We want to add a hand-cranked coffee grinder to our kitchenware range: the old-fashioned table kind, a box with an open hopper and crank on top and a drawer for the grounds. It's for people who make a few cups at home and leave the grinder on show, so three sides need leaf ornament. The front needs a plain area of at least 60 x 25 mm for a shop's name. Plan on 20,000 a year. It must go on a shelf with 210 mm of headroom, on a spot 140 mm square (the crank may overhang), and weigh no more than 1 kg.

One filling is 40 g of beans: allow 110 ml in the hopper and 115 ml in the drawer. Ordinary beans are about 10 x 7 x 5 mm, but some reach 12 x 8.5 mm. It should grind for anything from filter to French press; espresso isn't needed. People must be able to change the grind without tools, in steps of 0.1 mm or less at the grinding gap, and it mustn't drift. Normal grinding should take no more than 25 N at the handle. If it jams, someone will put 50 N on the handle, or lean on it with 50 N, while the other hand presses the box down with up to 200 N. Nothing may bend or slip. Keep 10 mm between the handle and the hopper's rim. The drawer must pull right out and survive a 50 N tug.

It lives in a dry kitchen and gets brushed out, never washed. Whatever the beans touch must pass food-contact rules. We have our own joinery, finishing and small machine shop, and the usual outside suppliers for castings, forgings, mouldings, pressings, spinnings, powder metal, glass, ceramics, heat treatment and plating.

The designer's answer:

**1. What the hands do to it**

The crank sets the loads. I take a radius of 98 mm, so a 50 N jam gives 50 × 0.098 = 4.9 N·m. I estimate 10 to 20 N at the knob in normal grinding. At a 70 mm radius the upper figure would become 20 × 98/70 = 28 N, over the limit.

Leaning on the knob with 50 N tips the box about its base edge, some 55 mm from the centre. The steadying hand must add about 50 × 43/55 − 9 = 30 N, well within its 200 N.

A jam also pushes the box sideways. Under 200 N it needs a friction of 50/(200 + 9) = 0.24 on the table, and more against twisting. Lacquered beech can't be relied on for that; non-slip feet aren't in the model yet and must be added.

**2. Cone and ring burrs**

Flat discs need the beans thrown outward. At one turn a second and 20 mm radius that is 0.8 m/s², under a tenth of gravity, so they would need a feed screw. A cone in a ring feeds by weight.

- Beans pass two openings, about 14 mm wide, into the ring's funnel.
- Five gullets in the cone carry them down to an upright waist 29.2 mm across. About 7 mm between gullet root and waist takes an ordinary bean on its side.
- Ten breaker flutes in the ring crack the beans. Saw teeth 0.6 mm deep, 42 on the cone and 40 in the ring, cut the pieces.
- The cone tapers at 20° a side, so 1 mm of lift closes the gap by 0.36 mm.

Both burrs are pressed from powder, sintered and hardened. The teeth draw along the axis, so the dies form them, and 20,000 a year carries the tooling.

**3. One long bearing above the burrs**

A pressed strap 3 mm thick could carry the shaft, but 0.05 mm of play over 3 mm lets the cone's foot, 23 mm lower, swing 0.4 mm to each side. The nominal gap is only 0.63 mm. I use a cast-iron bridge with a tall boss. The 9 mm bore guides an 8.95 mm journal over 36 mm, and the swing falls to about 0.06 mm.

A spigot centres the bridge in the ring burr. Bore and spigot are cut in one chucking. Two M4 screws clamp top board, ring and bridge together. In a jam each lug takes 4.9/(2 × 0.0285) = 86 N, which goes into the board and never into the hopper.

**4. Grind setting from the top**

An adjuster under the burrs would fit the height, but the user would have to pull the drawer and turn the mill over, and grounds would settle on its bridge. I hang the shaft from a notched nut on top of the boss. Grinding pushes the cone down, so the nut stays seated without a spring.

The thread is M8 × 1.25 and the nut has six notches: 1.25/6 = 0.21 mm of lift, or 0.08 mm of gap. An L-shaped tab, keyed to the shaft, drops its leg into a notch, so nut and shaft turn as one. To reset, the user unscrews the knurled cap nut and lifts off crank, spacer and tab. The nut's disc is level with the hopper's rim, where fingers reach it.

**5. Drive from knob to cone**

- **Shaft:** 42CrMo4, bought quenched and tempered. Its 5 mm square sees 4900/(0.208 × 5³) = 190 MPa of shear in a jam, against about 500 MPa at yield. The adjusting nut passes over the square's corners, which are cut to 6.5 mm.
- **Crank arm:** C45, 2.5 mm thick and 11.5 mm wide at the root. Leaning on the knob gives 50 × 86/(11.5 × 2.5²/6) = 360 MPa. Soft C45 yields at about that, so the arm is hardened and tempered, which lifts its yield to 490 MPa or more.
- **Cone fixing:** a 3 mm spring pin. Each shear plane takes 4900/8.95 = 550 N, against about 3 kN for such a pin.
- **Cap nut:** turning the crank clockwise drags it tighter.

The arm steps up 9 mm beside the cap nut and passes 16.6 mm over the rim at the nominal setting. The coarsest grind lowers it by about 4 mm.

**6. Hopper**

The bowl is drawn from 0.8 mm steel, 90 mm across. Its lower wall slopes at about 46°, steep enough for beans to slide. It has no floor; its neck is flared under the edge of a stepped skirt, which covers the burr opening and is screwed to the board. Both are copper-plated for the look, then darkened and lacquered with a food-grade lacquer, so beans don't rub on copper.

**7. Case and ornament**

Solid beech walls with level grain would swell about 70 × 0.3 % × 3 = 0.6 mm in height for a 3 % change in moisture, working against the boards that clamp them. I use four round beech posts with upright grain, grooved for 4 mm plywood walls. Each wall carries 0.4 mm copper sheet, its side edges trapped in the grooves. Three sheets are embossed with leaves and long strokes; the front one is plain.

The grain of both boards runs from side to side, so the drawer's opening keeps its width.

**8. Drawer**

The tray is rebated and glued, 59.2 × 75.3 × 29.5 mm inside. It has 0.4 mm of play a side and 0.5 mm above. Guides fill the space between the posts, and rails over the drawer's sides stop it tipping as it comes out. The back tapers at 25° to find the opening. The knob ends 61.4 mm from the mill's centre, inside the top board's 61.5 mm.

**Making**

- Boards: routed from planed beech, stained and lacquered.
- Posts: sawn from dowel, grooved and drilled; lacquer is kept out of the grooves for the glue.
- Walls, guides, rails and drawer floor: sawn from strip.
- Drawer front, sides and back: sawn, then routed.
- Knobs: turned beech.
- Copper panels: blanked in a die, the relief embossed with sloped walls.
- Bowl and skirt: drawn, trimmed, then pierced, so that drawing doesn't distort the holes.
- Burrs and adjusting nut: pressed and sintered; burrs hardened and ground, nut tapped.
- Bridge: sand-cast without a core, with draft, then turned and tapped.
- Shaft and cap nut: turned from bar.
- Crank arm and tab: stamped, bent, hardened.
- Knob pin: cold-headed.
- Bought: screws, washers, spring pin.

**Assembly**

1. Glue copper to walls, then walls into posts; the walls set the posts square.
2. Screw on the base. Glue in guides, then rails.
3. Lay ring burr and bridge in the top board and screw them from below.
4. Flare the bowl into the skirt. Screw the skirt down, the driver leaning past the rim.
5. Pin the cone to the shaft, feed it up through the bridge, and fit thrust washer and adjusting nut.
6. Screw the top board to the posts.
7. Rivet knob and pin to the arm. Fit tab, spacer, crank, wave washer and cap nut.
8. Glue up the drawer and slide it in.

**Check against the brief**

| Target | Verdict |
|---|---|
| 210 mm headroom | Met: 190 mm to the top of the knob pin at the finest grind |
| 140 mm square | Met: 123 mm, drawer knob included |
| 1 kg | Met: about 910 g by calculation |
| Ornament on three sides; plain 60 × 25 mm | Met: front shows about 70 × 32 mm |
| Hopper 110 ml | Met: about 125 ml in the bowl alone |
| Drawer 115 ml | Met: 131 ml |
| Ordinary and large beans | To be tested; 12 mm beans may arch in the openings and feed slowly |
| Filter to French press | To be tested; the gap runs from 0 to 2 mm |
| Steps of 0.1 mm, no tools, no drift | Steps and drift met: 0.08 mm, locked by the tab. Freeing the cap nut by hand after a jam is to be tested |
| 25 N in use | To be tested; estimate 10 to 20 N |
| 50 N jam or lean, 200 N hold | To be tested on the whole mill, once it has non-slip feet; the stresses worked out above are within what shaft, arm and spring pin bear |
| 10 mm over the rim | Met: about 12.5 mm at the coarsest grind |
| Drawer comes out; 50 N tug | Met: 0.45 MPa on the knob's glued peg, 0.14 MPa where the sides join the front; wood glue bears several MPa |
| Food contact | To be tested on finished surfaces |
| Brushed out | To be tested: a brush must reach the teeth through the bridge's openings and, with the drawer out, from below |

Trade-offs and open points:

- The boards are screwed across 86 mm of grain, so a large change in humidity will strain the posts: 86 × 0.3 % × 3 = 0.8 mm. Still open: the front pair of screw holes in each board must become slots.
- The skirt's flange stands 2 mm off the board under its screws; the driver's torque must be limited.
- If the adjusting nut is run right off, shaft and cone drop into the drawer, whose back then catches on the cone until the mill is turned over. Before release the shaft needs a removable stop that keeps the nut on its thread.
- The crank knob turns on a plain riveted pin, which will wear its bore.

design.py (build123d, millimetres) builds the pieces and their assembly, and ends with product, the parts list, where each made piece names the folder of its shop programs. Its other words: bodies: what moves as one, the first standing still; joins: how the copies of a body hold; joints: a tree, each at 0 in the pose drawn; after: joints that move first; holds_by: the pair that keeps a setting, or hand, or load; stops: copies that meet at the end of a range; followers: pushed along until they touch; order: each copy with the way it comes from, and how far; show: about six seconds of the product at work; comes_out: pulls right out; yearly: how many are made in a year; spec: the ratings, loads, sizes and flows of such a product.

FILE: design.py
from math import dist, radians, sqrt, tan

from build123d import *


# Case; the grain of both boards runs from side to side, so the drawer's opening keeps its width
BOARD_T = 10
EDGE_R, EDGE_STEP, UNDER_R = 5, 1.5, 2  # edge moulding of both boards
CORNER_R = 9
BASE_W, BASE_HOLLOW_R = 114, 520
TOP_W, TOP_HOLLOW_R, TOP_CROWN_R = 123, 105, 15
POST_D, POST_H, POST_AT = 16, 70, 43
GROOVE_OUT = 4  # outer flank, outward from the post's centre
GROOVE_FLOOR = 5  # from the post's centre
WALL_T, PANEL_T, PANEL_CORNER_R = 4, 0.4, 0.5
GLUE_GAP, PEG_GAP = 0.3, 0.1  # of sawn boards in their grooves; of a turned peg
GROOVE_W = WALL_T + PANEL_T + GLUE_GAP
WALL_W = 2 * (POST_AT - GROOVE_FLOOR - GLUE_GAP)
WALL_H = POST_H - 2 * GLUE_GAP  # the top board seats on the posts
WALL_INSIDE = POST_AT + GROOVE_OUT - GROOVE_W  # the walls are glued to the inner flanks
TOP_Z = BOARD_T + POST_H
DECK_Z = TOP_Z + BOARD_T
CASE_SCREW_D, CASE_SCREW_L, CASE_SCREW_HOLE = 3.5, 30, 4  # wood screws 3.5 x 30
PILOT_D, PILOT_DEPTH = 2.5, 23
SINK_D, SINK_BELOW = 7.6, 0.3  # countersinks under the base
TRUSS_D, TRUSS_H = 8, 2.2
OPENING_D, POCKET_PLAY = 45, 0.5  # for the outer burr

# Relief of the copper panels: long strokes in a shield-shaped field of foliage
RELIEF_H, RELIEF_WEB = 0.5, 0.8  # height; flat metal between two forms
STROKES = [(10, -9.5, 26, 1.2, 16), (7, -6.6, 22, 1.2, 18), (4, -3.6, 17, 1.2, 20), (2, -0.4, 12, 1.2, 22), (-3, -16.5, 16, 1.2, -10)]  # x, y, length, width, lean
LEAVES = [(6, 2.2), (7, 1.2), (4, 2.2), (4, 1.2), (2.6, 2.2), (1.8, 1.2)]  # length, width
FIELD_R, FIELD_Y, FIELD_TOP = 27, 5, 28  # round below FIELD_Y, square above

# Drawer
DRAWER_PLAY = 0.4
DRAWER_W = 2 * (POST_AT - POST_D / 2 - DRAWER_PLAY)
DRAWER_H, DRAWER_FACE = 36.5, 52  # height; face, forward of the centre
HEADROOM = 0.5  # under the front wall and the rails
FRONT_WALL_Z = DRAWER_H + HEADROOM  # above the base
FRONT_WALL_H = POST_H - FRONT_WALL_Z - GLUE_GAP
CORNER_RELIEF_D = 2  # lets the front wall sit square at the ends of its grooves
FRONT_T, FRONT_LIFT = 10, 0.5
BEVEL_W, BEVEL_ANGLE = 3, 30
RECESS_D, RECESS_DEPTH = 21, 1.2
PEG_HOLE, PEG_L, PEG_HOLE_DEPTH = 6, 6, 6.5
TRAY_T, HOUSING = 5, 2  # sides and back; depth of rebates and grooves
FLOOR_T, FLOOR_Z = 3, 4
NOSE_T, NOSE_ANGLE = 4, 25  # the back tapers behind the sides and leads the drawer in
SIDE_END = WALL_INSIDE - NOSE_T
SIDE_L = DRAWER_FACE - FRONT_T + TRAY_T + SIDE_END
HOUSED_W = DRAWER_W - 2 * (TRAY_T - HOUSING)
FLOOR_L = SIDE_L - TRAY_T + HOUSING - GLUE_GAP
BACK_H = DRAWER_H - FLOOR_Z - FLOOR_T
DRAWER_TRAVEL = DRAWER_FACE + WALL_INSIDE
RAIL_L, RAIL_H = 83, 6  # over the drawer's sides, so that it can't tip
GUIDE_L, GUIDE_H, GUIDE_AT = 68, FRONT_WALL_Z + RAIL_H, DRAWER_W / 2 + DRAWER_PLAY
FRONT_H = DRAWER_H - FRONT_LIFT
FRONT_GROOVE_Y = FLOOR_Z - FRONT_LIFT - FRONT_H / 2  # lower flank of the floor's groove
FLOOR_GROOVE_W = FLOOR_T + GLUE_GAP
PEG_R = (PEG_HOLE - PEG_GAP) / 2

# Turned and pressed outlines are rows of (radius, height, corner radius)
DRAWER_KNOB = [(4, 0, 0), (3, 3, 2), (7.8, 5.8, 1.8), (5.4, 10.6, 5.5), (0, 10.6, 0)]

# Hopper; the pressings are given by their undersides
SKIRT_T, BOWL_T = 0.6, 0.8
SKIRT_H, FLANGE_H = 9.9, 2  # the screw heads bear where the flange turns down to the board
SKIRT = [(0, SKIRT_H, 0), (29.1, SKIRT_H, 2.6), (29.8, 5.9, 1.8), (35.1, 5.9, 2.6), (35.8, FLANGE_H, 1.8), (41.9, FLANGE_H, 1.2), (41.9, 0, 0)]
FEED_R, LIP_R, HEM_R = 23.3, 25.3, 0.29  # the bowl's neck is flared under the edge of the skirt's hole
NECK_R = FEED_R - SKIRT_T / 2
RIM_R, RIM_Z, CURL_R, CURL_L = 44.2, 35.7, 0.5, 1.5
BOWL_WALL = [(NECK_R, 0, HEM_R), (24.5, 0, 1.6), (37.2, 13.4, 48), (39.9, RIM_Z, 1.6), (RIM_R, RIM_Z, 2 * CURL_R)]
CURL_Z = RIM_Z - 3 * CURL_R - 0.1
BOWL = [(LIP_R, -SKIRT_T, 0), (NECK_R, -SKIRT_T, HEM_R), *BOWL_WALL, (RIM_R, CURL_Z, CURL_R), (RIM_R - CURL_L, CURL_Z, 0)]
BOWL_Z = DECK_Z + SKIRT_H + SKIRT_T
SKIRT_SCREW_R, SKIRT_SCREW_HOLE, SKIRT_PILOT_D, SKIRT_PILOT_DEPTH = 39.2, 2.4, 1.6, 8  # for tapping screws 2.2 x 9.5
SCREW_START = 90  # the ring of three screws begins at the back

# Outer burr, let into the top board; z = 0 on the board
BURR_D, BURR_DROP, BURR_ROOT_R = 43, 22, 1
BURR_RIM_D, BURR_SINK, BURR_TOP = 53, 5, 0.3
REGISTER_D, REGISTER_Z = 48, -1.4  # centres the bridge
EXIT_R, WAIST_R, THROAT_R = 17, 14.6, 22
WAIST_FOOT, WAIST_Z = -13, -9  # the waist is upright, so that its flutes grip whole beans
LUG_AT, LUG_W, LUG_ROOT_R = 28.5, 10, 2
LUG_SCREW_D, LUG_SCREW_HOLE, LUG_WASHER_T, WAVE_T = 4, 4.5, 0.8, 0.5  # M4, with plain and wave washers
# Flutes are (count, points of the root line, slope of the cutting face, slope of the back, reach from the root, radius of the root)
BURR_FLUTES = [(40, [(17.87, 0, -23), (13.87, 0, -8)], -65, -19, 1, 0),  # saw teeth, 0.6 deep
               (10, [(16.8, 0, -22), (16.8, 0, -4)], -70, -30, 4, 0)]  # breaker flutes

# Bearing bridge: a ring on the outer burr, two ridged arms and the boss; z = 0 on the top board
BRIDGE_FOOT, BRIDGE_TOP, LUG_T = -1.2, 8.5, 5
SPIGOT_D = REGISTER_D - 0.05
BOSS_D, BOSS_TOP, BEARING_D = 14, 38.4, 9
ARM_T, RIDGE_H, RIDGE_R = 6, 5, 1
ARM_RIDGE = [(5, 24), (THROAT_R + 1.5, 8.5)]  # radius, height
DRAFT, POCKET_DRAFT = 1, 3

# Inner burr; z = 0 at the foot of its teeth
CONE_R, CONE_H, CONE_ANGLE = 17.1, 20, 20
LAND_H = 1.5  # a plain foot under the teeth, where the punch enters the die
CONE_Z = DECK_Z - BURR_DROP - 2
HUB_D, HUB_H, CROSS_PIN_Z = 16, 9.5, -5.5
CROSS_PIN_D, CROSS_PIN_L = 3, 14  # ISO 8752 spring pin, 3.3 to 3.5 across before it is driven in
CONE_FLUTES = [(42, [(17.2, 0.3, -0.7), (15.8, 0, 2), (8.7, -1.9, 21)], 60, 13, 1, 0),  # saw teeth, 0.6 deep; they run out at the foot, for a fine grind
               (5, [(16.2, 0.7, 3.7), (7, -1.6, 12), (5.9, -1.9, 21)], 60, 15, 8, 0.6)]  # feed gullets, which take whole beans down into the waist
EXIT_GAP = EXIT_R - CONE_R + (DECK_Z - BURR_DROP - CONE_Z) * tan(radians(CONE_ANGLE))

# Shaft and adjuster: one notch moves the cone 0.21 mm, and the gap between the burrs 0.08 mm
JOURNAL_D = BEARING_D - 0.05
THREAD_D, THREAD_PITCH = 8, 1.25  # M8
SQUARE, SQUARE_D, KEY_PLAY = 5, 6.5, 0.1  # plain drive square above the thread's shoulder; the adjusting nut passes over its corners
STUD_D, STUD_PITCH, STUD_L = 5, 0.8, 8  # M5
WASHER_T = 1.6
NUT_D, NUT_T, NUT_HUB_D, NUT_HUB_H = 21.5, 2, 14.5, 5
NOTCHES, NOTCH_W, NOTCH_ROOT = 6, 5, 8.5
NUT_Z = DECK_Z + BOSS_TOP + WASHER_T
TAB_Z, TAB_T, TAB_EYE_D, TAB_EYE_AT = 141.8, 1.2, 13.5, -1.5
LEG_W, LEG_AT, LEG_DROP, LEG_R = 4.6, 9, 8.8, 1.5 * TAB_T
SHAFT_Z = CONE_Z - HUB_H
JOURNAL_END, THREAD_START = 125.5, 127.5

# Crank; turned clockwise, it drags the cap nut tighter
CRANK_R, CRANK_ANGLE, CRANK_SWEEP = 98, 62, 18  # the arm leaves its eye CRANK_SWEEP off the line to the knob
CRANK_T, CRANK_RISE = 2.5, 9
STEP_AT, STEP_ANGLE, STEP_R = 7.7, 70, 1.5 * CRANK_T  # two thicknesses from the keyed hole, at the least radius for C45
EYE_D, ROOT_W, ROOT_L, TIP_W, TIP_EYE_D = 17.5, 11.5, 20, 7, 12
CRANK_Z = TAB_Z + TAB_T + WASHER_T
CAP_Z = CRANK_Z + CRANK_T
SQUARE_TOP = CAP_Z - 0.3  # the cap nut bears on the arm
SHAFT_L = CAP_Z + STUD_L - SHAFT_Z
SHAFT = [(r, z - SHAFT_Z) for r, z in [
    (JOURNAL_D / 2, SHAFT_Z), (JOURNAL_D / 2, JOURNAL_END - 0.5), (THREAD_D / 2, JOURNAL_END), (THREAD_D / 2, TAB_Z - 0.2), (THREAD_D / 2 - 0.2, TAB_Z),
    (SQUARE_D / 2, TAB_Z), (SQUARE_D / 2, SQUARE_TOP), (STUD_D / 2, SQUARE_TOP), (STUD_D / 2, CAP_Z + STUD_L - 0.6), (STUD_D / 2 - 0.6, CAP_Z + STUD_L)]]
KNOB_AT = Vector(CRANK_R, 0).rotate(Axis.Z, -CRANK_SWEEP)
KNOB_H, KNOB_BORE, KNOB_PLAY = 29.4, 5.5, 0.5
CRANK_KNOB = [(11, 0, 3), (7.2, 11.3, 5.5), (16.6, 18.6, 4.6), (8.2, KNOB_H, 10)]
PIN_D, PIN_FOOT_D, PIN_HOLE, PIN_HEAD_D, PIN_HEAD_H = 5, 4, 4.2, 6.6, 2.2
PEEN_D, PEEN_H = 5.4, 0.8
PIN_L = KNOB_H + KNOB_PLAY
PIN_ABOVE_ARM = [(PIN_FOOT_D / 2, 0), (PIN_D / 2, 0), (PIN_D / 2, PIN_L), (PIN_HEAD_D / 2, PIN_L, 0.3), (PIN_HEAD_D / 2, PIN_L + 1, 0.8),
                 (1.8, PIN_L + PIN_HEAD_H, 4), (0, PIN_L + PIN_HEAD_H)]
CAP_H, BAND_R, BAND_FROM, BAND_TO, KNURL_TEETH, KNURL_DEPTH = 17.6, 7.8, 11, 12.9, 48, 0.25
CAP_NUT = [(6.9, 0, 0), (6.9, 2.6, 2), (4.2, 2.6, 0.3), (4.2, 6, 0.3), (5.3, 7, 0.8), (5.3, 7.9, 0.3), (6.4, 8.9, 0.8), (6.4, 9.7, 0.3),
           (BAND_R, BAND_FROM, 0.3), (BAND_R, BAND_TO, 0.3), (6.8, BAND_TO, 0.3), (6.8, CAP_H, 4.2), (0, CAP_H, 0)]
CAP_THREAD_L, CAP_HOLE_DEPTH, CAP_TAP_DRILL, CAP_MOUTH = 9.5, 12, 4.2, 8.6  # the mouth clears the run-out of the shaft's M5 thread
CAP_RECESS_D, CAP_RECESS_DEPTH = 10.5, 0.6  # for a wave washer

ON_FLOOR = (Align.CENTER, Align.CENTER, Align.MIN)
CORNERS = [Location((0, 0, 0), a) * Pos(POST_AT, POST_AT) for a in (0, 90, 180, 270)]


def ring_of_three(radius):
    return [Rot(0, 0, SCREW_START + a) * Pos(radius, 0) for a in (0, 120, 240)]


def line_of(rows, close=False):
    """The line through rows of (x, y, corner radius)."""
    with BuildLine() as line:
        FilletPolyline([row[:2] for row in rows], radius=[row[2] for row in (rows if close else rows[1:-1])], close=close)
    return line.wire()


def turned(rows):
    """A solid of revolution about Z."""
    with BuildPart() as part:
        with BuildSketch(Plane.XZ):
            make_face(line_of([(*row, 0)[:3] for row in rows], close=True).edges())
        revolve(axis=Axis.Z)
    return part.part


def sheet_section(rows, thickness):
    """The section of a sheet whose underside follows the rows."""
    return Face(line_of(rows).offset_2d(thickness, side=Side.LEFT))


def pressing(rows, thickness):
    with BuildPart() as part:
        with BuildSketch(Plane.XZ):
            add(sheet_section(rows, thickness))
        revolve(axis=Axis.Z)
    return part.part


def board_outline(width, hollow_r, crown_r=None):
    """Round corners joined by one hollow a side, or by two with a crown between them."""
    corner = width / 2 - CORNER_R
    rounds = [(Vector(corner, corner), CORNER_R), (Vector(-corner, corner), CORNER_R)]
    if crown_r:
        rounds.insert(1, (Vector(0, width / 2 - crown_r), crown_r))
    touches = []
    for (a, ra), (b, rb) in zip(rounds, rounds[1:]):
        span, way = (b - a).length, (b - a).normalized()
        along = ((hollow_r + ra) ** 2 - (hollow_r + rb) ** 2 + span**2) / (2 * span)
        centre = a + way * along + way.rotate(Axis.Z, -90) * sqrt((hollow_r + ra) ** 2 - along**2)
        touches += [a + (centre - a).normalized() * ra, b + (centre - b).normalized() * rb]
    touches.append(touches[0].rotate(Axis.Z, 90))
    radii = [r for _, round_r in rounds[1:] for r in (hollow_r, -round_r)]
    with BuildSketch() as outline:
        with BuildLine():
            for quarter in (0, 90, 180, 270):
                for start, end, radius in zip(touches, touches[1:], radii):
                    RadiusArc(start.rotate(Axis.Z, quarter), end.rotate(Axis.Z, quarter), radius)
        make_face()
    return outline.sketch


def moulded_board(outline):
    with BuildPart() as board:
        extrude(outline, BOARD_T - EDGE_STEP, dir=(0, 0, 1))
        fillet(board.edges().group_by(Axis.Z)[-1], EDGE_R)
        fillet(board.edges().group_by(Axis.Z)[0], UNDER_R)
        extrude(board.faces().sort_by(Axis.Z)[-1], EDGE_STEP)
    return board.part


def make_base_board():
    with BuildPart() as board:
        add(moulded_board(board_outline(BASE_W, BASE_HOLLOW_R)))
        with Locations(Plane.XY.reverse()), Locations(CORNERS):
            CounterSinkHole(CASE_SCREW_HOLE / 2, SINK_D / 2, counter_sink_angle=90)
    return board.part


def lugged(diameter, lug_w):
    """A round flange with two lugs along X."""
    with BuildSketch() as flange:
        Circle(diameter / 2)
        SlotCenterToCenter(2 * LUG_AT, lug_w)
        fillet([v for v in flange.vertices() if abs(Vector(v).length - diameter / 2) < 0.01], LUG_ROOT_R)
    return flange.sketch


def burr_pocket():
    return lugged(BURR_RIM_D + POCKET_PLAY, LUG_W + POCKET_PLAY)


def make_top_board():
    with BuildPart() as board:
        add(moulded_board(board_outline(TOP_W, TOP_HOLLOW_R, TOP_CROWN_R)))
        extrude(Pos(0, 0, BOARD_T) * burr_pocket(), BURR_SINK, dir=(0, 0, -1), mode=Mode.SUBTRACT)
        with Locations((0, 0, BOARD_T)):
            Hole(OPENING_D / 2)
            with Locations(CORNERS):
                Hole(CASE_SCREW_HOLE / 2)
            with PolarLocations(LUG_AT, 2):
                Hole(LUG_SCREW_HOLE / 2)
            with Locations(ring_of_three(SKIRT_SCREW_R)):
                Hole(SKIRT_PILOT_D / 2, SKIRT_PILOT_DEPTH)
    return board.part


def make_post(stop=0):
    """The groove toward -X ends at the height stop."""
    with BuildPart() as post:
        Cylinder(POST_D / 2, POST_H, align=ON_FLOOR)
        with BuildSketch(Plane.XZ.offset(GROOVE_FLOOR)), Locations((GROOVE_OUT, 0)):
            Rectangle(GROOVE_W, POST_H, align=(Align.MAX, Align.MIN))
        extrude(amount=POST_D, mode=Mode.SUBTRACT)
        with BuildSketch(Plane.YZ.offset(-GROOVE_FLOOR)):
            with Locations((GROOVE_OUT, stop)):
                Rectangle(GROOVE_W, POST_H, align=(Align.MAX, Align.MIN))
            if stop:
                inset = CORNER_RELIEF_D / 3
                with Locations((GROOVE_OUT - inset, stop + inset), (GROOVE_OUT - GROOVE_W + inset, stop + inset)):
                    Circle(CORNER_RELIEF_D / 2)
        extrude(amount=-POST_D, mode=Mode.SUBTRACT)
        with Locations((0, 0, 0), (0, 0, POST_H)):
            Hole(PILOT_D / 2, PILOT_DEPTH)
    return post.part


def make_left_front_post():
    return make_post(FRONT_WALL_Z)


def make_right_front_post():
    return mirror(make_left_front_post(), Plane((0, 0, 0), z_dir=(1, -1, 0)))


def plate(length, width, thickness):
    with BuildPart() as part:
        Box(length, width, thickness, align=ON_FLOOR)
    return part.part


def make_wall():
    return plate(WALL_W, WALL_H, WALL_T)


def make_front_wall():
    return plate(WALL_W, FRONT_WALL_H, WALL_T)


def copper_plate(height):
    with BuildPart() as panel:
        with BuildSketch():
            RectangleRounded(WALL_W, height, PANEL_CORNER_R)
        extrude(amount=PANEL_T)
    return panel.part


def make_front_panel():
    return copper_plate(FRONT_WALL_H)


def relief_forms():
    """Rows as in STROKES. Leaves swirl outward on a sunflower spiral, each the first size that finds room, from a varying start in LEAVES."""
    def spine(x, y, length, width, lean):
        half = Vector((length - width) / 2, 0).rotate(Axis.Z, lean)
        return [(x + half.X * k / 8, y + half.Y * k / 8, width / 2 + RELIEF_H) for k in range(-8, 9)]

    forms, taken = list(STROKES), [spot for stroke in STROKES for spot in spine(*stroke)]
    for k in range(1400):
        x, y, _ = (round(v, 1) for v in Vector(sqrt(k), 0).rotate(Axis.Z, 137.5 * k))
        if y > FIELD_TOP or dist((x, min(y, FIELD_Y)), (0, FIELD_Y)) > FIELD_R:
            continue
        near = [spot for spot in taken if dist(spot[:2], (x, y)) < 8]
        for size in LEAVES[k % 3:]:
            leaf = (x, y, *size, round(137.5 * k + 30 * (k % 4)) % 180)
            spots = spine(*leaf)
            if all(dist(a[:2], b[:2]) > a[2] + b[2] + RELIEF_WEB for a in spots for b in near):
                forms.append(leaf)
                taken += spots
                break
    return forms


def make_relief_panel():
    with BuildPart() as relief:
        with BuildSketch():
            add([Pos(x, y) * SlotOverall(length + 2 * RELIEF_H, width + 2 * RELIEF_H, lean, mode=Mode.PRIVATE) for x, y, length, width, lean in relief_forms()])
        extrude(amount=RELIEF_H, taper=45)
    with BuildPart() as panel:
        add(copper_plate(WALL_H))
        add(Pos(0, 0, PANEL_T) * relief.part)
        add(relief.part, mode=Mode.SUBTRACT)
    return panel.part


def make_drawer_guide():
    return plate(GUIDE_L, WALL_INSIDE - GUIDE_AT, GUIDE_H)


def make_drawer_rail():
    return plate(RAIL_L, TRAY_T, RAIL_H)


def make_drawer_front():
    """Lies on its back, face up."""
    slope = tan(radians(BEVEL_ANGLE))
    with BuildPart() as front:
        Box(DRAWER_W, FRONT_H, FRONT_T, align=ON_FLOOR)
        face = front.faces().sort_by(Axis.Z)[-1]
        chamfer(face.edges(), BEVEL_W, BEVEL_W * slope, reference=face)
        with Locations((0, 0, FRONT_T)):
            Cone(RECESS_D / 2 - RECESS_DEPTH / slope, RECESS_D / 2, RECESS_DEPTH, align=(Align.CENTER, Align.CENTER, Align.MAX), mode=Mode.SUBTRACT)
            Hole(PEG_HOLE / 2, RECESS_DEPTH + PEG_HOLE_DEPTH)
        with GridLocations(DRAWER_W, 0, 2, 1):
            Box(DRAWER_W - HOUSED_W, FRONT_H, TRAY_T, align=ON_FLOOR, mode=Mode.SUBTRACT)
        with Locations((0, FRONT_GROOVE_Y)):
            Box(DRAWER_W, FLOOR_GROOVE_W, HOUSING, align=(Align.CENTER, Align.MIN, Align.MIN), mode=Mode.SUBTRACT)
    return front.part


def make_drawer_side():
    """Lies inside up, with its lower edge at y = 0."""
    from_edge = (Align.CENTER, Align.MIN, Align.MIN)
    with BuildPart() as side:
        Box(SIDE_L, DRAWER_H, TRAY_T, align=from_edge)
        with Locations((0, 0, TRAY_T - HOUSING)):
            with GridLocations(SIDE_L, 0, 2, 1):
                Box(2 * TRAY_T, DRAWER_H, HOUSING, align=from_edge, mode=Mode.SUBTRACT)
            with Locations((0, FLOOR_Z)):
                Box(SIDE_L, FLOOR_GROOVE_W, HOUSING, align=from_edge, mode=Mode.SUBTRACT)
    return side.part


def make_drawer_back():
    """Lies inside up."""
    with BuildPart() as back:
        Box(DRAWER_W, BACK_H, NOSE_T, align=ON_FLOOR)
        with BuildSketch(Plane.XZ):
            Trapezoid(DRAWER_W, NOSE_T, 90 - NOSE_ANGLE, align=(Align.CENTER, Align.MAX), rotation=180)
        extrude(amount=BACK_H, both=True, mode=Mode.INTERSECT)
        with Locations((0, 0, NOSE_T)):
            Box(HOUSED_W, BACK_H, TRAY_T, align=ON_FLOOR)
    return back.part


def make_drawer_floor():
    return plate(FLOOR_L, HOUSED_W - 2 * GLUE_GAP, FLOOR_T)


def make_drawer_knob():
    return turned([(0, -PEG_L), (PEG_R, -PEG_L), (PEG_R, 0), *DRAWER_KNOB])

def make_skirt():
    with BuildPart() as skirt:
        add(pressing(SKIRT, SKIRT_T))
        Hole(FEED_R)
        with Locations(ring_of_three(SKIRT_SCREW_R)):
            Hole(SKIRT_SCREW_HOLE / 2)
    return skirt.part


def make_bowl():
    """With its rim curled and its neck flared."""
    return pressing(BOWL, BOWL_T)


def flute(root, face_slope, back_slope, reach, root_r):
    """A vee along a root line: a steep cutting face and a long back. Negative slopes open it toward the axis."""
    way = 1 if face_slope > 0 else -1
    vee = [(0, 0), (way * reach, reach / tan(radians(face_slope))), (way * reach, -reach / tan(radians(back_slope)))]
    with BuildPart() as part:
        for start, end in zip(map(Vector, root), map(Vector, root[1:])):
            with BuildSketch(Plane(start)) as section:
                Polygon(*vee[::-1], align=None)
                if root_r:
                    fillet(section.vertices().sort_by_distance((0, 0))[0], root_r)
            extrude(amount=(end - start).length, dir=end - start)
    return part.part


def fluted(blank, flutes):
    with BuildPart() as burr:
        add(blank)
        for count, *shape in flutes:
            groove = flute(*shape)
            with PolarLocations(0, count):
                add(groove, mode=Mode.SUBTRACT)
    return burr.part


def make_outer_burr(register_d=REGISTER_D):
    with BuildPart() as burr:
        extrude(Pos(0, 0, -BURR_SINK) * lugged(BURR_RIM_D, LUG_W), BURR_SINK + BURR_TOP, dir=(0, 0, 1))
        add(turned([(0, -BURR_DROP), (BURR_D / 2, -BURR_DROP), (BURR_D / 2, -BURR_SINK, BURR_ROOT_R), (REGISTER_D / 2, -BURR_SINK), (REGISTER_D / 2, 0), (0, 0)]))
        add(turned([(0, -BURR_DROP), (EXIT_R, -BURR_DROP), (WAIST_R, WAIST_FOOT), (WAIST_R, WAIST_Z), (THROAT_R, REGISTER_Z), (register_d / 2, REGISTER_Z), (register_d / 2, BURR_TOP), (0, BURR_TOP)]), mode=Mode.SUBTRACT)
        with PolarLocations(LUG_AT, 2):
            Hole(LUG_SCREW_HOLE / 2)
    return fluted(burr.part, BURR_FLUTES)


def bridge_casting(stock=0):
    """Flat-backed; the foundry adds stock underneath and on the lugs, the ring and the boss."""
    lean, pocket_lean = tan(radians(DRAFT)), tan(radians(POCKET_DRAFT))
    foot, top, boss_top = BRIDGE_FOOT - stock, BRIDGE_TOP + stock, BOSS_TOP + stock
    with BuildPart() as bridge:
        with BuildSketch(Plane.XY.offset(foot)):
            add(lugged(BURR_RIM_D + 2 * stock * lean, LUG_W + 2 * stock * lean))
        extrude(amount=BURR_TOP + LUG_T + stock - foot, taper=DRAFT)
        with Locations((0, 0, foot)):
            Cone(BURR_RIM_D / 2 + stock * lean, BURR_RIM_D / 2 - (top - BRIDGE_FOOT) * lean, top - foot, align=ON_FLOOR)
            Cone(THROAT_R - stock * pocket_lean, THROAT_R + (top - BRIDGE_FOOT) * pocket_lean, top - foot, align=ON_FLOOR, mode=Mode.SUBTRACT)
            Cone(BOSS_D / 2 + (BOSS_TOP - foot) * lean, BOSS_D / 2 - stock * lean, boss_top - foot, align=ON_FLOOR)
        for side in (1, -1):
            for radius, ridge in ARM_RIDGE:
                half = [(ARM_T / 2 - (z - BRIDGE_FOOT) * pocket_lean, z) for z in (foot, ridge - RIDGE_H)]
                with BuildSketch(Plane.YZ.offset(side * radius)) as section:
                    Polygon(*half, (0, ridge), *[(-y, z) for y, z in half[::-1]], align=None)
                    fillet(section.vertices().sort_by(Axis.Y)[-1], RIDGE_R)
            loft()
    return bridge.part


def make_bearing_bridge():
    with BuildPart() as bridge:
        add(bridge_casting())
        with BuildSketch(Plane.XY.offset(BRIDGE_FOOT)):
            Circle(BURR_RIM_D)
            Circle(SPIGOT_D / 2, mode=Mode.SUBTRACT)
        extrude(amount=BURR_TOP - BRIDGE_FOOT, mode=Mode.SUBTRACT)
        Hole(BEARING_D / 2)
        with PolarLocations(LUG_AT, 2):
            Hole(LUG_SCREW_D / 2)
    return bridge.part


def inner_burr_blank():
    tip_r = CONE_R - CONE_H * tan(radians(CONE_ANGLE))
    cone = turned([(0, -HUB_H), (HUB_D / 2, -HUB_H), (HUB_D / 2, -LAND_H, 1), (CONE_R, -LAND_H), (CONE_R, 0), (tip_r, CONE_H), (0, CONE_H)])
    return fluted(cone, CONE_FLUTES)


def make_inner_burr():
    with BuildPart() as cone:
        add(inner_burr_blank())
        Hole(BEARING_D / 2)
        with Locations(Plane.YZ.shift_origin((0, 0, CROSS_PIN_Z))):
            Hole(CROSS_PIN_D / 2)
    return cone.part


def make_shaft():
    with BuildPart() as shaft:
        add(turned([(0, 0), *SHAFT, (0, SHAFT_L)]))
        with Locations((0, 0, TAB_Z - SHAFT_Z)), PolarLocations(SQUARE / 2, 4):
            Box(THREAD_D, THREAD_D, SQUARE_TOP - TAB_Z, align=(Align.MIN, Align.CENTER, Align.MIN), mode=Mode.SUBTRACT)
        with Locations(Plane.YZ.shift_origin((0, 0, HUB_H + CROSS_PIN_Z))):
            Hole(CROSS_PIN_D / 2)
    return shaft.part


def make_adjusting_nut():
    with BuildPart() as nut:
        Cylinder(NUT_HUB_D / 2, NUT_HUB_H, align=ON_FLOOR)
        with BuildSketch(Plane.XY.offset(NUT_HUB_H)) as disc:
            Circle(NUT_D / 2)
            with PolarLocations(NOTCH_ROOT, NOTCHES):
                Rectangle(NOTCH_W, NOTCH_W, align=(Align.MIN, Align.CENTER), mode=Mode.SUBTRACT)
            fillet([v for v in disc.vertices() if abs(v.Y) > 0.1], 0.3)
        extrude(amount=NUT_T)
        Hole(THREAD_D / 2)
    return nut.part


def keyed_hole():
    """Fits the shaft's square."""
    with BuildSketch() as hole:
        Circle((SQUARE_D + KEY_PLAY) / 2)
        Rectangle(SQUARE + KEY_PLAY, SQUARE + KEY_PLAY, mode=Mode.INTERSECT)
    return hole.sketch


def tab_plan(leg_end):
    with BuildSketch() as plan:
        with Locations((TAB_EYE_AT, 0)):
            Circle(TAB_EYE_D / 2)
        Rectangle(leg_end, LEG_W, align=(Align.MIN, Align.CENTER))
        fillet(plan.vertices().filter_by_position(Axis.X, 0, LEG_AT), 3)
        add(keyed_hole(), mode=Mode.SUBTRACT)
    return plan.sketch


def make_locking_tab():
    with BuildPart() as tab:
        with BuildSketch(Plane.XZ):
            add(sheet_section([(-TAB_EYE_D, 0, 0), (LEG_AT, 0, LEG_R), (LEG_AT, -LEG_DROP, 0)], TAB_T))
        extrude(amount=TAB_EYE_D, both=True)
        extrude(tab_plan(LEG_AT + 2 * TAB_T), 2 * LEG_DROP, both=True, mode=Mode.INTERSECT)
    return tab.part


def crank_plan(stretch=0):
    """The arm from above; stretch lengthens its root, which gives the flat blank."""
    root, knob = Vector(ROOT_L + stretch, 0), KNOB_AT + Vector(stretch, 0)
    across = Vector(0, TIP_W / 2).rotate(Axis.Z, 2 * Vector(1, 0).get_signed_angle(knob - root, Vector(0, 0, 1)))
    with BuildSketch() as plan:
        with BuildLine():
            for side in (1, -1):
                edge = Line((0, side * ROOT_W / 2), (root.X, side * ROOT_W / 2))
                TangentArc(edge @ 1, knob + across * side, tangent=(1, 0))
            Line((0, ROOT_W / 2), (0, -ROOT_W / 2))
            Line(knob + across, knob - across)
        make_face()
        Circle(EYE_D / 2)
        with Locations(knob):
            Circle(TIP_EYE_D / 2)
        fillet([v for v in plan.vertices() if 0 < v.X < STEP_AT or ROOT_L + stretch + 1 < v.X < knob.X], CRANK_T)
        add(keyed_hole(), mode=Mode.SUBTRACT)
        with Locations(knob):
            Circle(PIN_HOLE / 2, mode=Mode.SUBTRACT)
    return plan.sketch


def make_crank_arm():
    foot = STEP_AT + (STEP_R + CRANK_T) * tan(radians(STEP_ANGLE / 2))
    head = foot + CRANK_RISE / tan(radians(STEP_ANGLE))
    with BuildPart() as arm:
        with BuildSketch(Plane.XZ):
            add(sheet_section([(-EYE_D, 0, 0), (foot, 0, STEP_R + CRANK_T), (head, CRANK_RISE, STEP_R), (CRANK_R + EYE_D, CRANK_RISE, 0)], CRANK_T))
        extrude(amount=CRANK_R, both=True)
        extrude(crank_plan(), 2 * CRANK_RISE, both=True, mode=Mode.INTERSECT)
    return arm.part


def make_crank_knob():
    return turned([(KNOB_BORE / 2, 0), *CRANK_KNOB, (KNOB_BORE / 2, KNOB_H)])


def make_knob_pin():
    """As riveted, its foot swollen to fill the hole; z = 0 at the shoulder that stands on the arm."""
    end = -CRANK_T - PEEN_H
    return turned([(0, end), (PEEN_D / 2, end, 0.6), (PEEN_D / 2, -CRANK_T), (PIN_HOLE / 2, -CRANK_T), (PIN_HOLE / 2, 0), *PIN_ABOVE_ARM[1:]])


def make_cap_nut():
    tap_r = CAP_TAP_DRILL / 2
    with BuildPart() as cap:
        add(turned([(0, CAP_HOLE_DEPTH + tap_r / tan(radians(59))), (tap_r, CAP_HOLE_DEPTH), (tap_r, CAP_THREAD_L), (STUD_D / 2, CAP_THREAD_L),
                    (STUD_D / 2, (CAP_MOUTH - STUD_D) / 2), (CAP_MOUTH / 2, 0), *CAP_NUT]))
        Cylinder(CAP_RECESS_D / 2, CAP_RECESS_DEPTH, align=ON_FLOOR, mode=Mode.SUBTRACT)
        with BuildSketch(Plane.XY.offset(BAND_FROM - 1)):
            with PolarLocations(BAND_R, KNURL_TEETH):
                RegularPolygon(KNURL_DEPTH, 4)
        extrude(amount=BAND_TO - BAND_FROM + 1, mode=Mode.SUBTRACT)
    return cap.part


# Bought parts


def cross_recessed(rows, width):
    """A screw of that outline with a cross recess in its head."""
    top = max(row[1] for row in rows)
    with BuildPart() as screw:
        add(turned(rows))
        for angle in (0, 90):
            with BuildSketch(Plane.XZ.rotated((0, 0, angle))):
                Polygon((-width / 2, top), (0, top - width * 0.6), (width / 2, top), align=None)
            extrude(amount=width / 10, both=True, mode=Mode.SUBTRACT)
    return screw.part


def pointed_shank(d, length, point):
    return [(0, -length), (0.15, -length), (d / 2, point - length)]


def make_top_screw():
    d = CASE_SCREW_D
    return cross_recessed([*pointed_shank(d, CASE_SCREW_L, 1.2 * d), (d / 2, 0), (TRUSS_D / 2, 0), (TRUSS_D / 2, 0.5), (1.7, TRUSS_H, 4.5), (0, TRUSS_H)], 3.4)


def make_base_screw():
    d = CASE_SCREW_D
    return cross_recessed([*pointed_shank(d, CASE_SCREW_L, 1.2 * d), (d / 2, -d / 2), (d, 0), (0, 0)], 3.8)


def pan_head(d, head_d, head_h):
    return [(d / 2, 0), (head_d / 2, 0), (head_d / 2, head_h, 0.6 * head_h), (0, head_h)]


def make_skirt_screw():
    return cross_recessed([*pointed_shank(2.2, 9.5, 1.8), *pan_head(2.2, 4.2, 1.8)], 2)


def make_burr_screw():
    return cross_recessed([(0, -16), (LUG_SCREW_D / 2, -16), *pan_head(LUG_SCREW_D, 8, 3.1)], 4.4)


def washer(bore, outside, thickness):
    return turned([(bore / 2, 0), (outside / 2, 0), (outside / 2, thickness), (bore / 2, thickness)])


def make_burr_washer():
    return washer(4.3, 9, LUG_WASHER_T)


def make_burr_wave_washer():
    return washer(4.3, 9, WAVE_T)


def make_cap_wave_washer():
    return washer(5.3, 10, WAVE_T)


def make_thrust_washer():
    return washer(8.4, 16, WASHER_T)


def make_spacer_washer():
    return washer(7.4, 14, WASHER_T)


def make_cross_pin():
    with BuildPart() as pin:
        add(washer(1.8, CROSS_PIN_D, CROSS_PIN_L))
        chamfer(pin.edges().filter_by(GeomType.CIRCLE).sort_by(SortBy.RADIUS)[-2:], 0.3)
        Box(CROSS_PIN_D, 0.2, CROSS_PIN_L, align=(Align.MIN, Align.CENTER, Align.MIN), mode=Mode.SUBTRACT)
    return pin.part


SPINDLE = Rot(0, 0, CRANK_ANGLE + CRANK_SWEEP)
KNOB_PLACE = SPINDLE * Pos(KNOB_AT) * Pos(0, 0, CAP_Z + CRANK_RISE)

if __name__ == "__main__":
    post, wall, relief, guide, rail, side = make_post(), make_wall(), make_relief_panel(), make_drawer_guide(), make_drawer_rail(), make_drawer_side()
    top_screw, base_screw, skirt_screw = make_top_screw(), make_base_screw(), make_skirt_screw()
    burr_screw, burr_washer, burr_wave_washer = make_burr_screw(), make_burr_washer(), make_burr_wave_washer()
    upright, upside_down = Rot(90, 0, 0), Rot(180, 0, 0)
    walls = [Rot(0, 0, a) * Pos(0, -WALL_INSIDE, BOARD_T + WALL_H / 2) * upright for a in (90, 180, 270)]
    front_wall = Pos(0, -WALL_INSIDE, BOARD_T + FRONT_WALL_Z + FRONT_WALL_H / 2) * upright
    drawer_front = Pos(0, FRONT_T - DRAWER_FACE, BOARD_T + FRONT_LIFT + FRONT_H / 2) * upright
    assembly = Compound(children=[
        Location() * make_base_board(),  # Base board-1
        *[Pos(0, 0, BOARD_T) * corner * post for corner in CORNERS[:2]],  # Post
        Pos(0, 0, BOARD_T) * CORNERS[2] * make_left_front_post(),  # Left front post-1
        Pos(0, 0, BOARD_T) * CORNERS[3] * make_right_front_post(),  # Right front post-1
        *[Pos(0, 0, SINK_BELOW) * corner * upside_down * base_screw for corner in CORNERS],  # Base screw
        *[place * wall for place in walls],  # Wall
        *[place * Pos(0, 0, WALL_T) * relief for place in walls],  # Relief panel
        front_wall * make_front_wall(),  # Front wall-1
        front_wall * Pos(0, 0, WALL_T) * make_front_panel(),  # Front panel-1
        *[Location((s * (WALL_INSIDE + GUIDE_AT) / 2, 0, BOARD_T), 90) * guide for s in (1, -1)],  # Drawer guide
        *[Location((s * (GUIDE_AT - TRAY_T / 2), 0, BOARD_T + FRONT_WALL_Z), 90) * rail for s in (1, -1)],  # Drawer rail
        Pos(0, 0, TOP_Z) * make_top_board(),  # Top board-1
        *[Pos(0, 0, DECK_Z) * corner * top_screw for corner in CORNERS],  # Top screw
        Pos(0, 0, DECK_Z) * make_outer_burr(),  # Outer burr-1
        Pos(0, 0, DECK_Z) * make_bearing_bridge(),  # Bearing bridge-1
        *[Pos(s * LUG_AT, 0, TOP_Z) * upside_down * burr_washer for s in (1, -1)],  # Burr washer
        *[Pos(s * LUG_AT, 0, TOP_Z - LUG_WASHER_T) * upside_down * burr_wave_washer for s in (1, -1)],  # Burr wave washer
        *[Pos(s * LUG_AT, 0, TOP_Z - LUG_WASHER_T - WAVE_T) * upside_down * burr_screw for s in (1, -1)],  # Burr screw
        Pos(0, 0, DECK_Z) * make_skirt(),  # Skirt-1
        *[Pos(0, 0, DECK_Z + FLANGE_H + SKIRT_T) * place * skirt_screw for place in ring_of_three(SKIRT_SCREW_R)],  # Skirt screw
        Pos(0, 0, BOWL_Z) * make_bowl(),  # Bowl-1
        SPINDLE * Pos(0, 0, SHAFT_Z) * make_shaft(),  # Shaft-1
        SPINDLE * Pos(0, 0, CONE_Z) * make_inner_burr(),  # Inner burr-1
        SPINDLE * Pos(-CROSS_PIN_L / 2, 0, CONE_Z + CROSS_PIN_Z) * Rot(0, 90, 0) * make_cross_pin(),  # Cross pin-1
        Pos(0, 0, NUT_Z - WASHER_T) * make_thrust_washer(),  # Thrust washer-1
        SPINDLE * Location((0, 0, NUT_Z), -90) * make_adjusting_nut(),  # Adjusting nut-1
        SPINDLE * Location((0, 0, TAB_Z), -90) * make_locking_tab(),  # Locking tab-1
        Pos(0, 0, TAB_Z + TAB_T) * make_spacer_washer(),  # Spacer washer-1
        SPINDLE * Pos(0, 0, CRANK_Z) * make_crank_arm(),  # Crank arm-1
        Pos(0, 0, CAP_Z) * make_cap_wave_washer(),  # Cap wave washer-1
        Pos(0, 0, CAP_Z) * make_cap_nut(),  # Cap nut-1
        KNOB_PLACE * make_knob_pin(),  # Knob pin-1
        KNOB_PLACE * make_crank_knob(),  # Crank knob-1
        drawer_front * make_drawer_front(),  # Drawer front-1
        drawer_front * Pos(0, 0, FRONT_T - RECESS_DEPTH) * make_drawer_knob(),  # Drawer knob-1
        *[Location((s * DRAWER_W / 2, SIDE_END - SIDE_L / 2, BOARD_T), -s * 90) * upright * side for s in (1, -1)],  # Drawer side
        Pos(0, WALL_INSIDE, BOARD_T + DRAWER_H - BACK_H / 2) * upright * make_drawer_back(),  # Drawer back-1
        Location((0, SIDE_END - FLOOR_L / 2, BOARD_T + FLOOR_Z), 90) * make_drawer_floor(),  # Drawer floor-1
    ])


def made(name, material, finish, **more):
    return {name: {"folder": name.lower().replace(" ", "_"), "material": material, "finish": finish, **more}}


def thread(male, d, pitch, start, end, x=0, y=0):
    return {"male": male, "d": d, "pitch": pitch, "from": [x, y, start], "to": [x, y, end]}


def copies(name, count):
    return [f"{name}-{k + 1}" for k in range(count)]


STAIN, LIGHT_STAIN = "mahogany", "cherry"  # stained and lacquered beech, named by the woods that it looks like
ANTIQUE, DARK = "#94705f copper", "blackened steel"
UP, DOWN, FRONT, LEFT = [0, 0, 1], [0, 0, -1], [0, -1, 0], [-1, 0, 0]
POSTS = [*copies("Post", 2), "Left front post-1", "Right front post-1"]
DRAWER = ["Drawer front-1", "Drawer knob-1", *copies("Drawer side", 2), "Drawer back-1", "Drawer floor-1"]
RISE = EXIT_GAP / tan(radians(CONE_ANGLE))  # of the shaft, until the burrs meet
DROP = TAB_Z - NUT_Z  # until the nut leaves its thread; the tab locks the first 4 mm, and a freed spindle falls on into the drawer
CRANK_OFF = CAP_Z + STUD_L - TAB_Z
CAP_OFF = (CRANK_OFF + 1) * 360 / STUD_PITCH  # the cap nut is free after 8 turns, and is lifted the rest of the way

product = {
    "name": "Box coffee mill",
    "yearly": 20000,

    "pieces": {
        **made("Base board", "beech", STAIN),
        **made("Top board", "beech", STAIN),
        **made("Post", "beech", STAIN),
        **made("Left front post", "beech", STAIN),
        **made("Right front post", "beech", STAIN),
        **made("Wall", "plywood", "plywood"),
        **made("Front wall", "plywood", "plywood"),
        **made("Relief panel", "copper", ANTIQUE),
        **made("Front panel", "copper", "copper"),
        **made("Drawer guide", "beech", "beech"),
        **made("Drawer rail", "beech", "beech"),
        **made("Drawer front", "beech", STAIN),
        **made("Drawer side", "beech", "beech"),
        **made("Drawer back", "beech", "beech"),
        **made("Drawer floor", "plywood", "plywood"),
        **made("Drawer knob", "beech", STAIN),
        **made("Skirt", "steel DC01", ANTIQUE),
        **made("Bowl", "steel DC01", ANTIQUE, set=True),
        **made("Outer burr", "sintered steel", DARK),
        **made("Inner burr", "sintered steel", DARK),
        **made("Bearing bridge", "cast iron", DARK),
        **made("Shaft", "alloy steel 42CrMo4", DARK, threads=[thread(True, THREAD_D, THREAD_PITCH, THREAD_START - SHAFT_Z, TAB_Z - SHAFT_Z), thread(True, STUD_D, STUD_PITCH, SHAFT_L - STUD_L, SHAFT_L)]),
        **made("Adjusting nut", "sintered steel", DARK, threads=[thread(False, THREAD_D, THREAD_PITCH, 0, NUT_HUB_H + NUT_T)]),
        **made("Locking tab", "steel C45", DARK),
        **made("Crank arm", "steel C45", DARK),
        **made("Cap nut", "free-cutting steel 11SMnPb30", DARK, threads=[thread(False, STUD_D, STUD_PITCH, 0, CAP_THREAD_L)]),
        **made("Knob pin", "cold-heading steel C10C", DARK, set=True),
        **made("Crank knob", "beech", LIGHT_STAIN),
        "Top screw": {"bought": "truss-head wood screw 3.5 x 30", "finish": DARK, "material": "steel", "threads": [thread(True, CASE_SCREW_D, -1.6, -BOARD_T, -CASE_SCREW_L)]},
        "Base screw": {"bought": "WOOD 3.5x30"},
        "Skirt screw": {"bought": "TAPPING 2.2x9.5", "finish": DARK},
        "Burr screw": {"bought": "ISO7045 M4x16"},
        "Burr wave washer": {"bought": "DIN137 M4"},
        "Burr washer": {"bought": "ISO7089 M4"},
        "Thrust washer": {"bought": "ISO7089 M8", "finish": DARK},
        "Spacer washer": {"bought": "DIN 125 washer 7.4 x 14 x 1.6", "finish": DARK, "material": "steel"},
        "Cap wave washer": {"bought": "DIN137 M5", "finish": DARK},
        "Cross pin": {"bought": "ISO 8752 spring pin 3 x 14", "finish": DARK, "material": "spring steel"},
    },
    "bodies": {
        "case": ["Base board-1"],
        "adjuster": ["Adjusting nut-1"],
        "spindle": ["Shaft-1", "Inner burr-1", "Cross pin-1"],
        "cap": ["Cap nut-1"],
        "handle": ["Crank arm-1", "Knob pin-1", "Cap wave washer-1", "Spacer washer-1", "Locking tab-1"],  # crank, washers and tab lift off one by one
        "knob": ["Crank knob-1"],
        "drawer": DRAWER,
    },
    "joins": [
        *[[f"Relief panel-{k}", f"Wall-{k}", "glue"] for k in (1, 2, 3)],
        ["Front panel-1", "Front wall-1", "glue"],
        *[[wall, post, "glue"] for k, wall in enumerate([*copies("Wall", 3), "Front wall-1"]) for post in (POSTS[k - 1], POSTS[k])],
        *[[guide, wall, "glue"] for guide, wall in zip(copies("Drawer guide", 2), ("Wall-1", "Wall-3"))],
        *[[rail, guide, "glue"] for rail, guide in zip(copies("Drawer rail", 2), copies("Drawer guide", 2))],
        *[[side, piece, "glue"] for side in copies("Drawer side", 2) for piece in ("Drawer front-1", "Drawer back-1", "Drawer floor-1")],
        ["Drawer knob-1", "Drawer front-1", "glue"],
        ["Cross pin-1", "Inner burr-1", "press"],
        ["Knob pin-1", "Crank arm-1", "stake"],
        ["Bowl-1", "Skirt-1", "stake"],
    ],
    "joints": [
        {"name": "crank", "type": "turn-slide", "on": "case", "moves": "spindle", "at": [0, 0, DECK_Z + BRIDGE_FOOT], "axis": DOWN, "range": [-RISE, DROP]},
        {"name": "grind", "type": "screw", "on": "spindle", "moves": "adjuster", "at": [0, 0, NUT_Z], "axis": UP, "pitch": THREAD_PITCH,
         "range": [-RISE * 360 / THREAD_PITCH, DROP * 360 / THREAD_PITCH], "after": {"cap": CAP_OFF, "lift": CRANK_OFF}, "holds_by": ["Locking tab-1", "Adjusting nut-1"], "comes_out": True},
        {"name": "cap", "type": "screw", "on": "spindle", "moves": "cap", "at": [0, 0, CAP_Z], "axis": UP, "pitch": STUD_PITCH, "range": [0, CAP_OFF], "comes_out": True},
        {"name": "lift", "type": "slide", "on": "spindle", "moves": "handle", "at": [0, 0, CRANK_Z], "axis": UP, "range": [0, CRANK_OFF], "after": {"cap": CAP_OFF},
         "comes_out": True, "holds_by": "hand"},
        {"name": "knob", "type": "hinge", "on": "handle", "moves": "knob", "at": list(KNOB_PLACE.position), "axis": UP},
        {"name": "drawer", "type": "slide", "on": "case", "moves": "drawer", "at": [0, 0, BOARD_T], "axis": FRONT, "range": [0, DRAWER_TRAVEL], "comes_out": True},
    ],
    "stops": [
        {"joint": "lift", "at": 0, "between": ["Locking tab-1", "Shaft-1"]},
        {"joint": "drawer", "at": 0, "between": ["Drawer back-1", "Wall-2"]},
        {"joint": "crank.slide", "at": -RISE, "between": ["Inner burr-1", "Outer burr-1"]},
    ],
    "followers": [{"joint": "crank.slide", "between": ["Adjusting nut-1", "Thrust washer-1"], "toward": 1}],
    "order": [
        *[{"group": f"clad {wall}", "steps": [{"put": [wall]}, {"put": [panel], "from": UP, "travel": 75}]}
          for wall, panel in [*zip(copies("Wall", 3), copies("Relief panel", 3)), ("Front wall-1", "Front panel-1")]],
        # The walls set the posts square and are glued up before the base is screwed on
        {"put": ["Post-1"]},
        {"put": ["@clad Wall-2"], "from": LEFT, "travel": 15},
        {"put": ["Post-2"], "from": LEFT, "travel": 15},
        {"put": ["@clad Wall-1"], "from": FRONT, "travel": 15},
        {"put": ["@clad Wall-3"], "from": FRONT, "travel": 15},
        {"put": POSTS[2:], "from": FRONT, "travel": 15},
        {"put": ["@clad Front wall-1"], "from": UP, "travel": 40},
        {"put": ["Base board-1"], "from": DOWN, "travel": 15},
        {"put": copies("Base screw", 4), "from": DOWN, "travel": 35},
        {"put": copies("Drawer guide", 2), "from": UP, "travel": 75},
        {"put": copies("Drawer rail", 2), "from": UP, "travel": 40},
        {"group": "mill", "steps": [
            {"put": ["Top board-1"]},
            {"put": ["Outer burr-1"], "from": UP, "travel": 25},
            {"put": ["Bearing bridge-1"], "from": UP, "travel": 15},
            {"put": copies("Burr washer", 2), "from": DOWN, "travel": 15},
            {"put": copies("Burr wave washer", 2), "from": DOWN, "travel": 15},
            {"put": copies("Burr screw", 2), "from": DOWN, "travel": 25},
            {"group": "hopper", "steps": [{"put": ["Skirt-1"]}, {"put": ["Bowl-1"], "from": UP, "travel": 15}]},
            {"put": ["@hopper"], "from": UP, "travel": 45},
            *[{"put": [screw], "path": [[0, 0, 12], list(place.position)]} for screw, place in zip(copies("Skirt screw", 3), ring_of_three(25))],  # in under the bowl's rim
            {"group": "spindle", "steps": [
                {"put": ["Shaft-1"]},
                {"put": ["Inner burr-1"], "from": DOWN, "travel": 35},
                {"put": ["Cross pin-1"], "from": list(SPINDLE.x_axis.direction), "travel": 30}]},
            {"put": ["@spindle"], "from": DOWN, "travel": 95},
            {"put": ["Thrust washer-1"], "from": UP, "travel": 30},
            {"put": ["Adjusting nut-1"], "from": UP, "travel": 30}]},
        {"put": ["@mill"], "from": UP, "travel": 30},
        {"put": copies("Top screw", 4), "from": UP, "travel": 35},
        {"put": ["Locking tab-1"], "from": UP, "travel": 25},
        {"put": ["Spacer washer-1"], "from": UP, "travel": 15},
        {"group": "crank", "steps": [
            {"put": ["Crank arm-1"]},
            {"put": ["Crank knob-1"], "from": UP, "travel": 10},
            {"put": ["Knob pin-1"], "from": UP, "travel": 40}]},
        {"put": ["@crank"], "from": UP, "travel": 15},
        {"put": ["Cap wave washer-1"], "from": UP, "travel": 15},
        {"put": ["Cap nut-1"], "from": UP, "travel": 15},
        {"group": "drawer", "steps": [
            {"put": ["Drawer front-1"]},
            {"put": ["Drawer knob-1"], "from": FRONT, "travel": 10},
            {"put": copies("Drawer side", 2), "from": [0, 1, 0], "travel": 10},
            {"put": ["Drawer floor-1"], "from": [0, 1, 0], "travel": 90},
            {"put": ["Drawer back-1"], "from": UP, "travel": 35}]},
        {"put": ["@drawer"], "from": FRONT, "travel": 105},
    ],
    "show": [
        {"move": {"crank.turn": 1080, "knob": 1080}, "seconds": 3.6, "steady": True},
        {"move": {"drawer": 60}, "seconds": 1.3},
        {"move": {"drawer": 0}, "seconds": 1.1},
    ],
    "spec": {
        "size": [123, None, 200],
        "grams": 870,
        "loads": [{"joint": "crank.turn", "newton_metres": 5},  # a jam, 51 N at the knob
                  {"on": "Crank knob-1", "newtons": 50, "way": DOWN},  # a hand leans on the knob
                  {"on": "Top board-1", "newtons": 200, "way": DOWN}],  # the other holds the mill down
    },
}
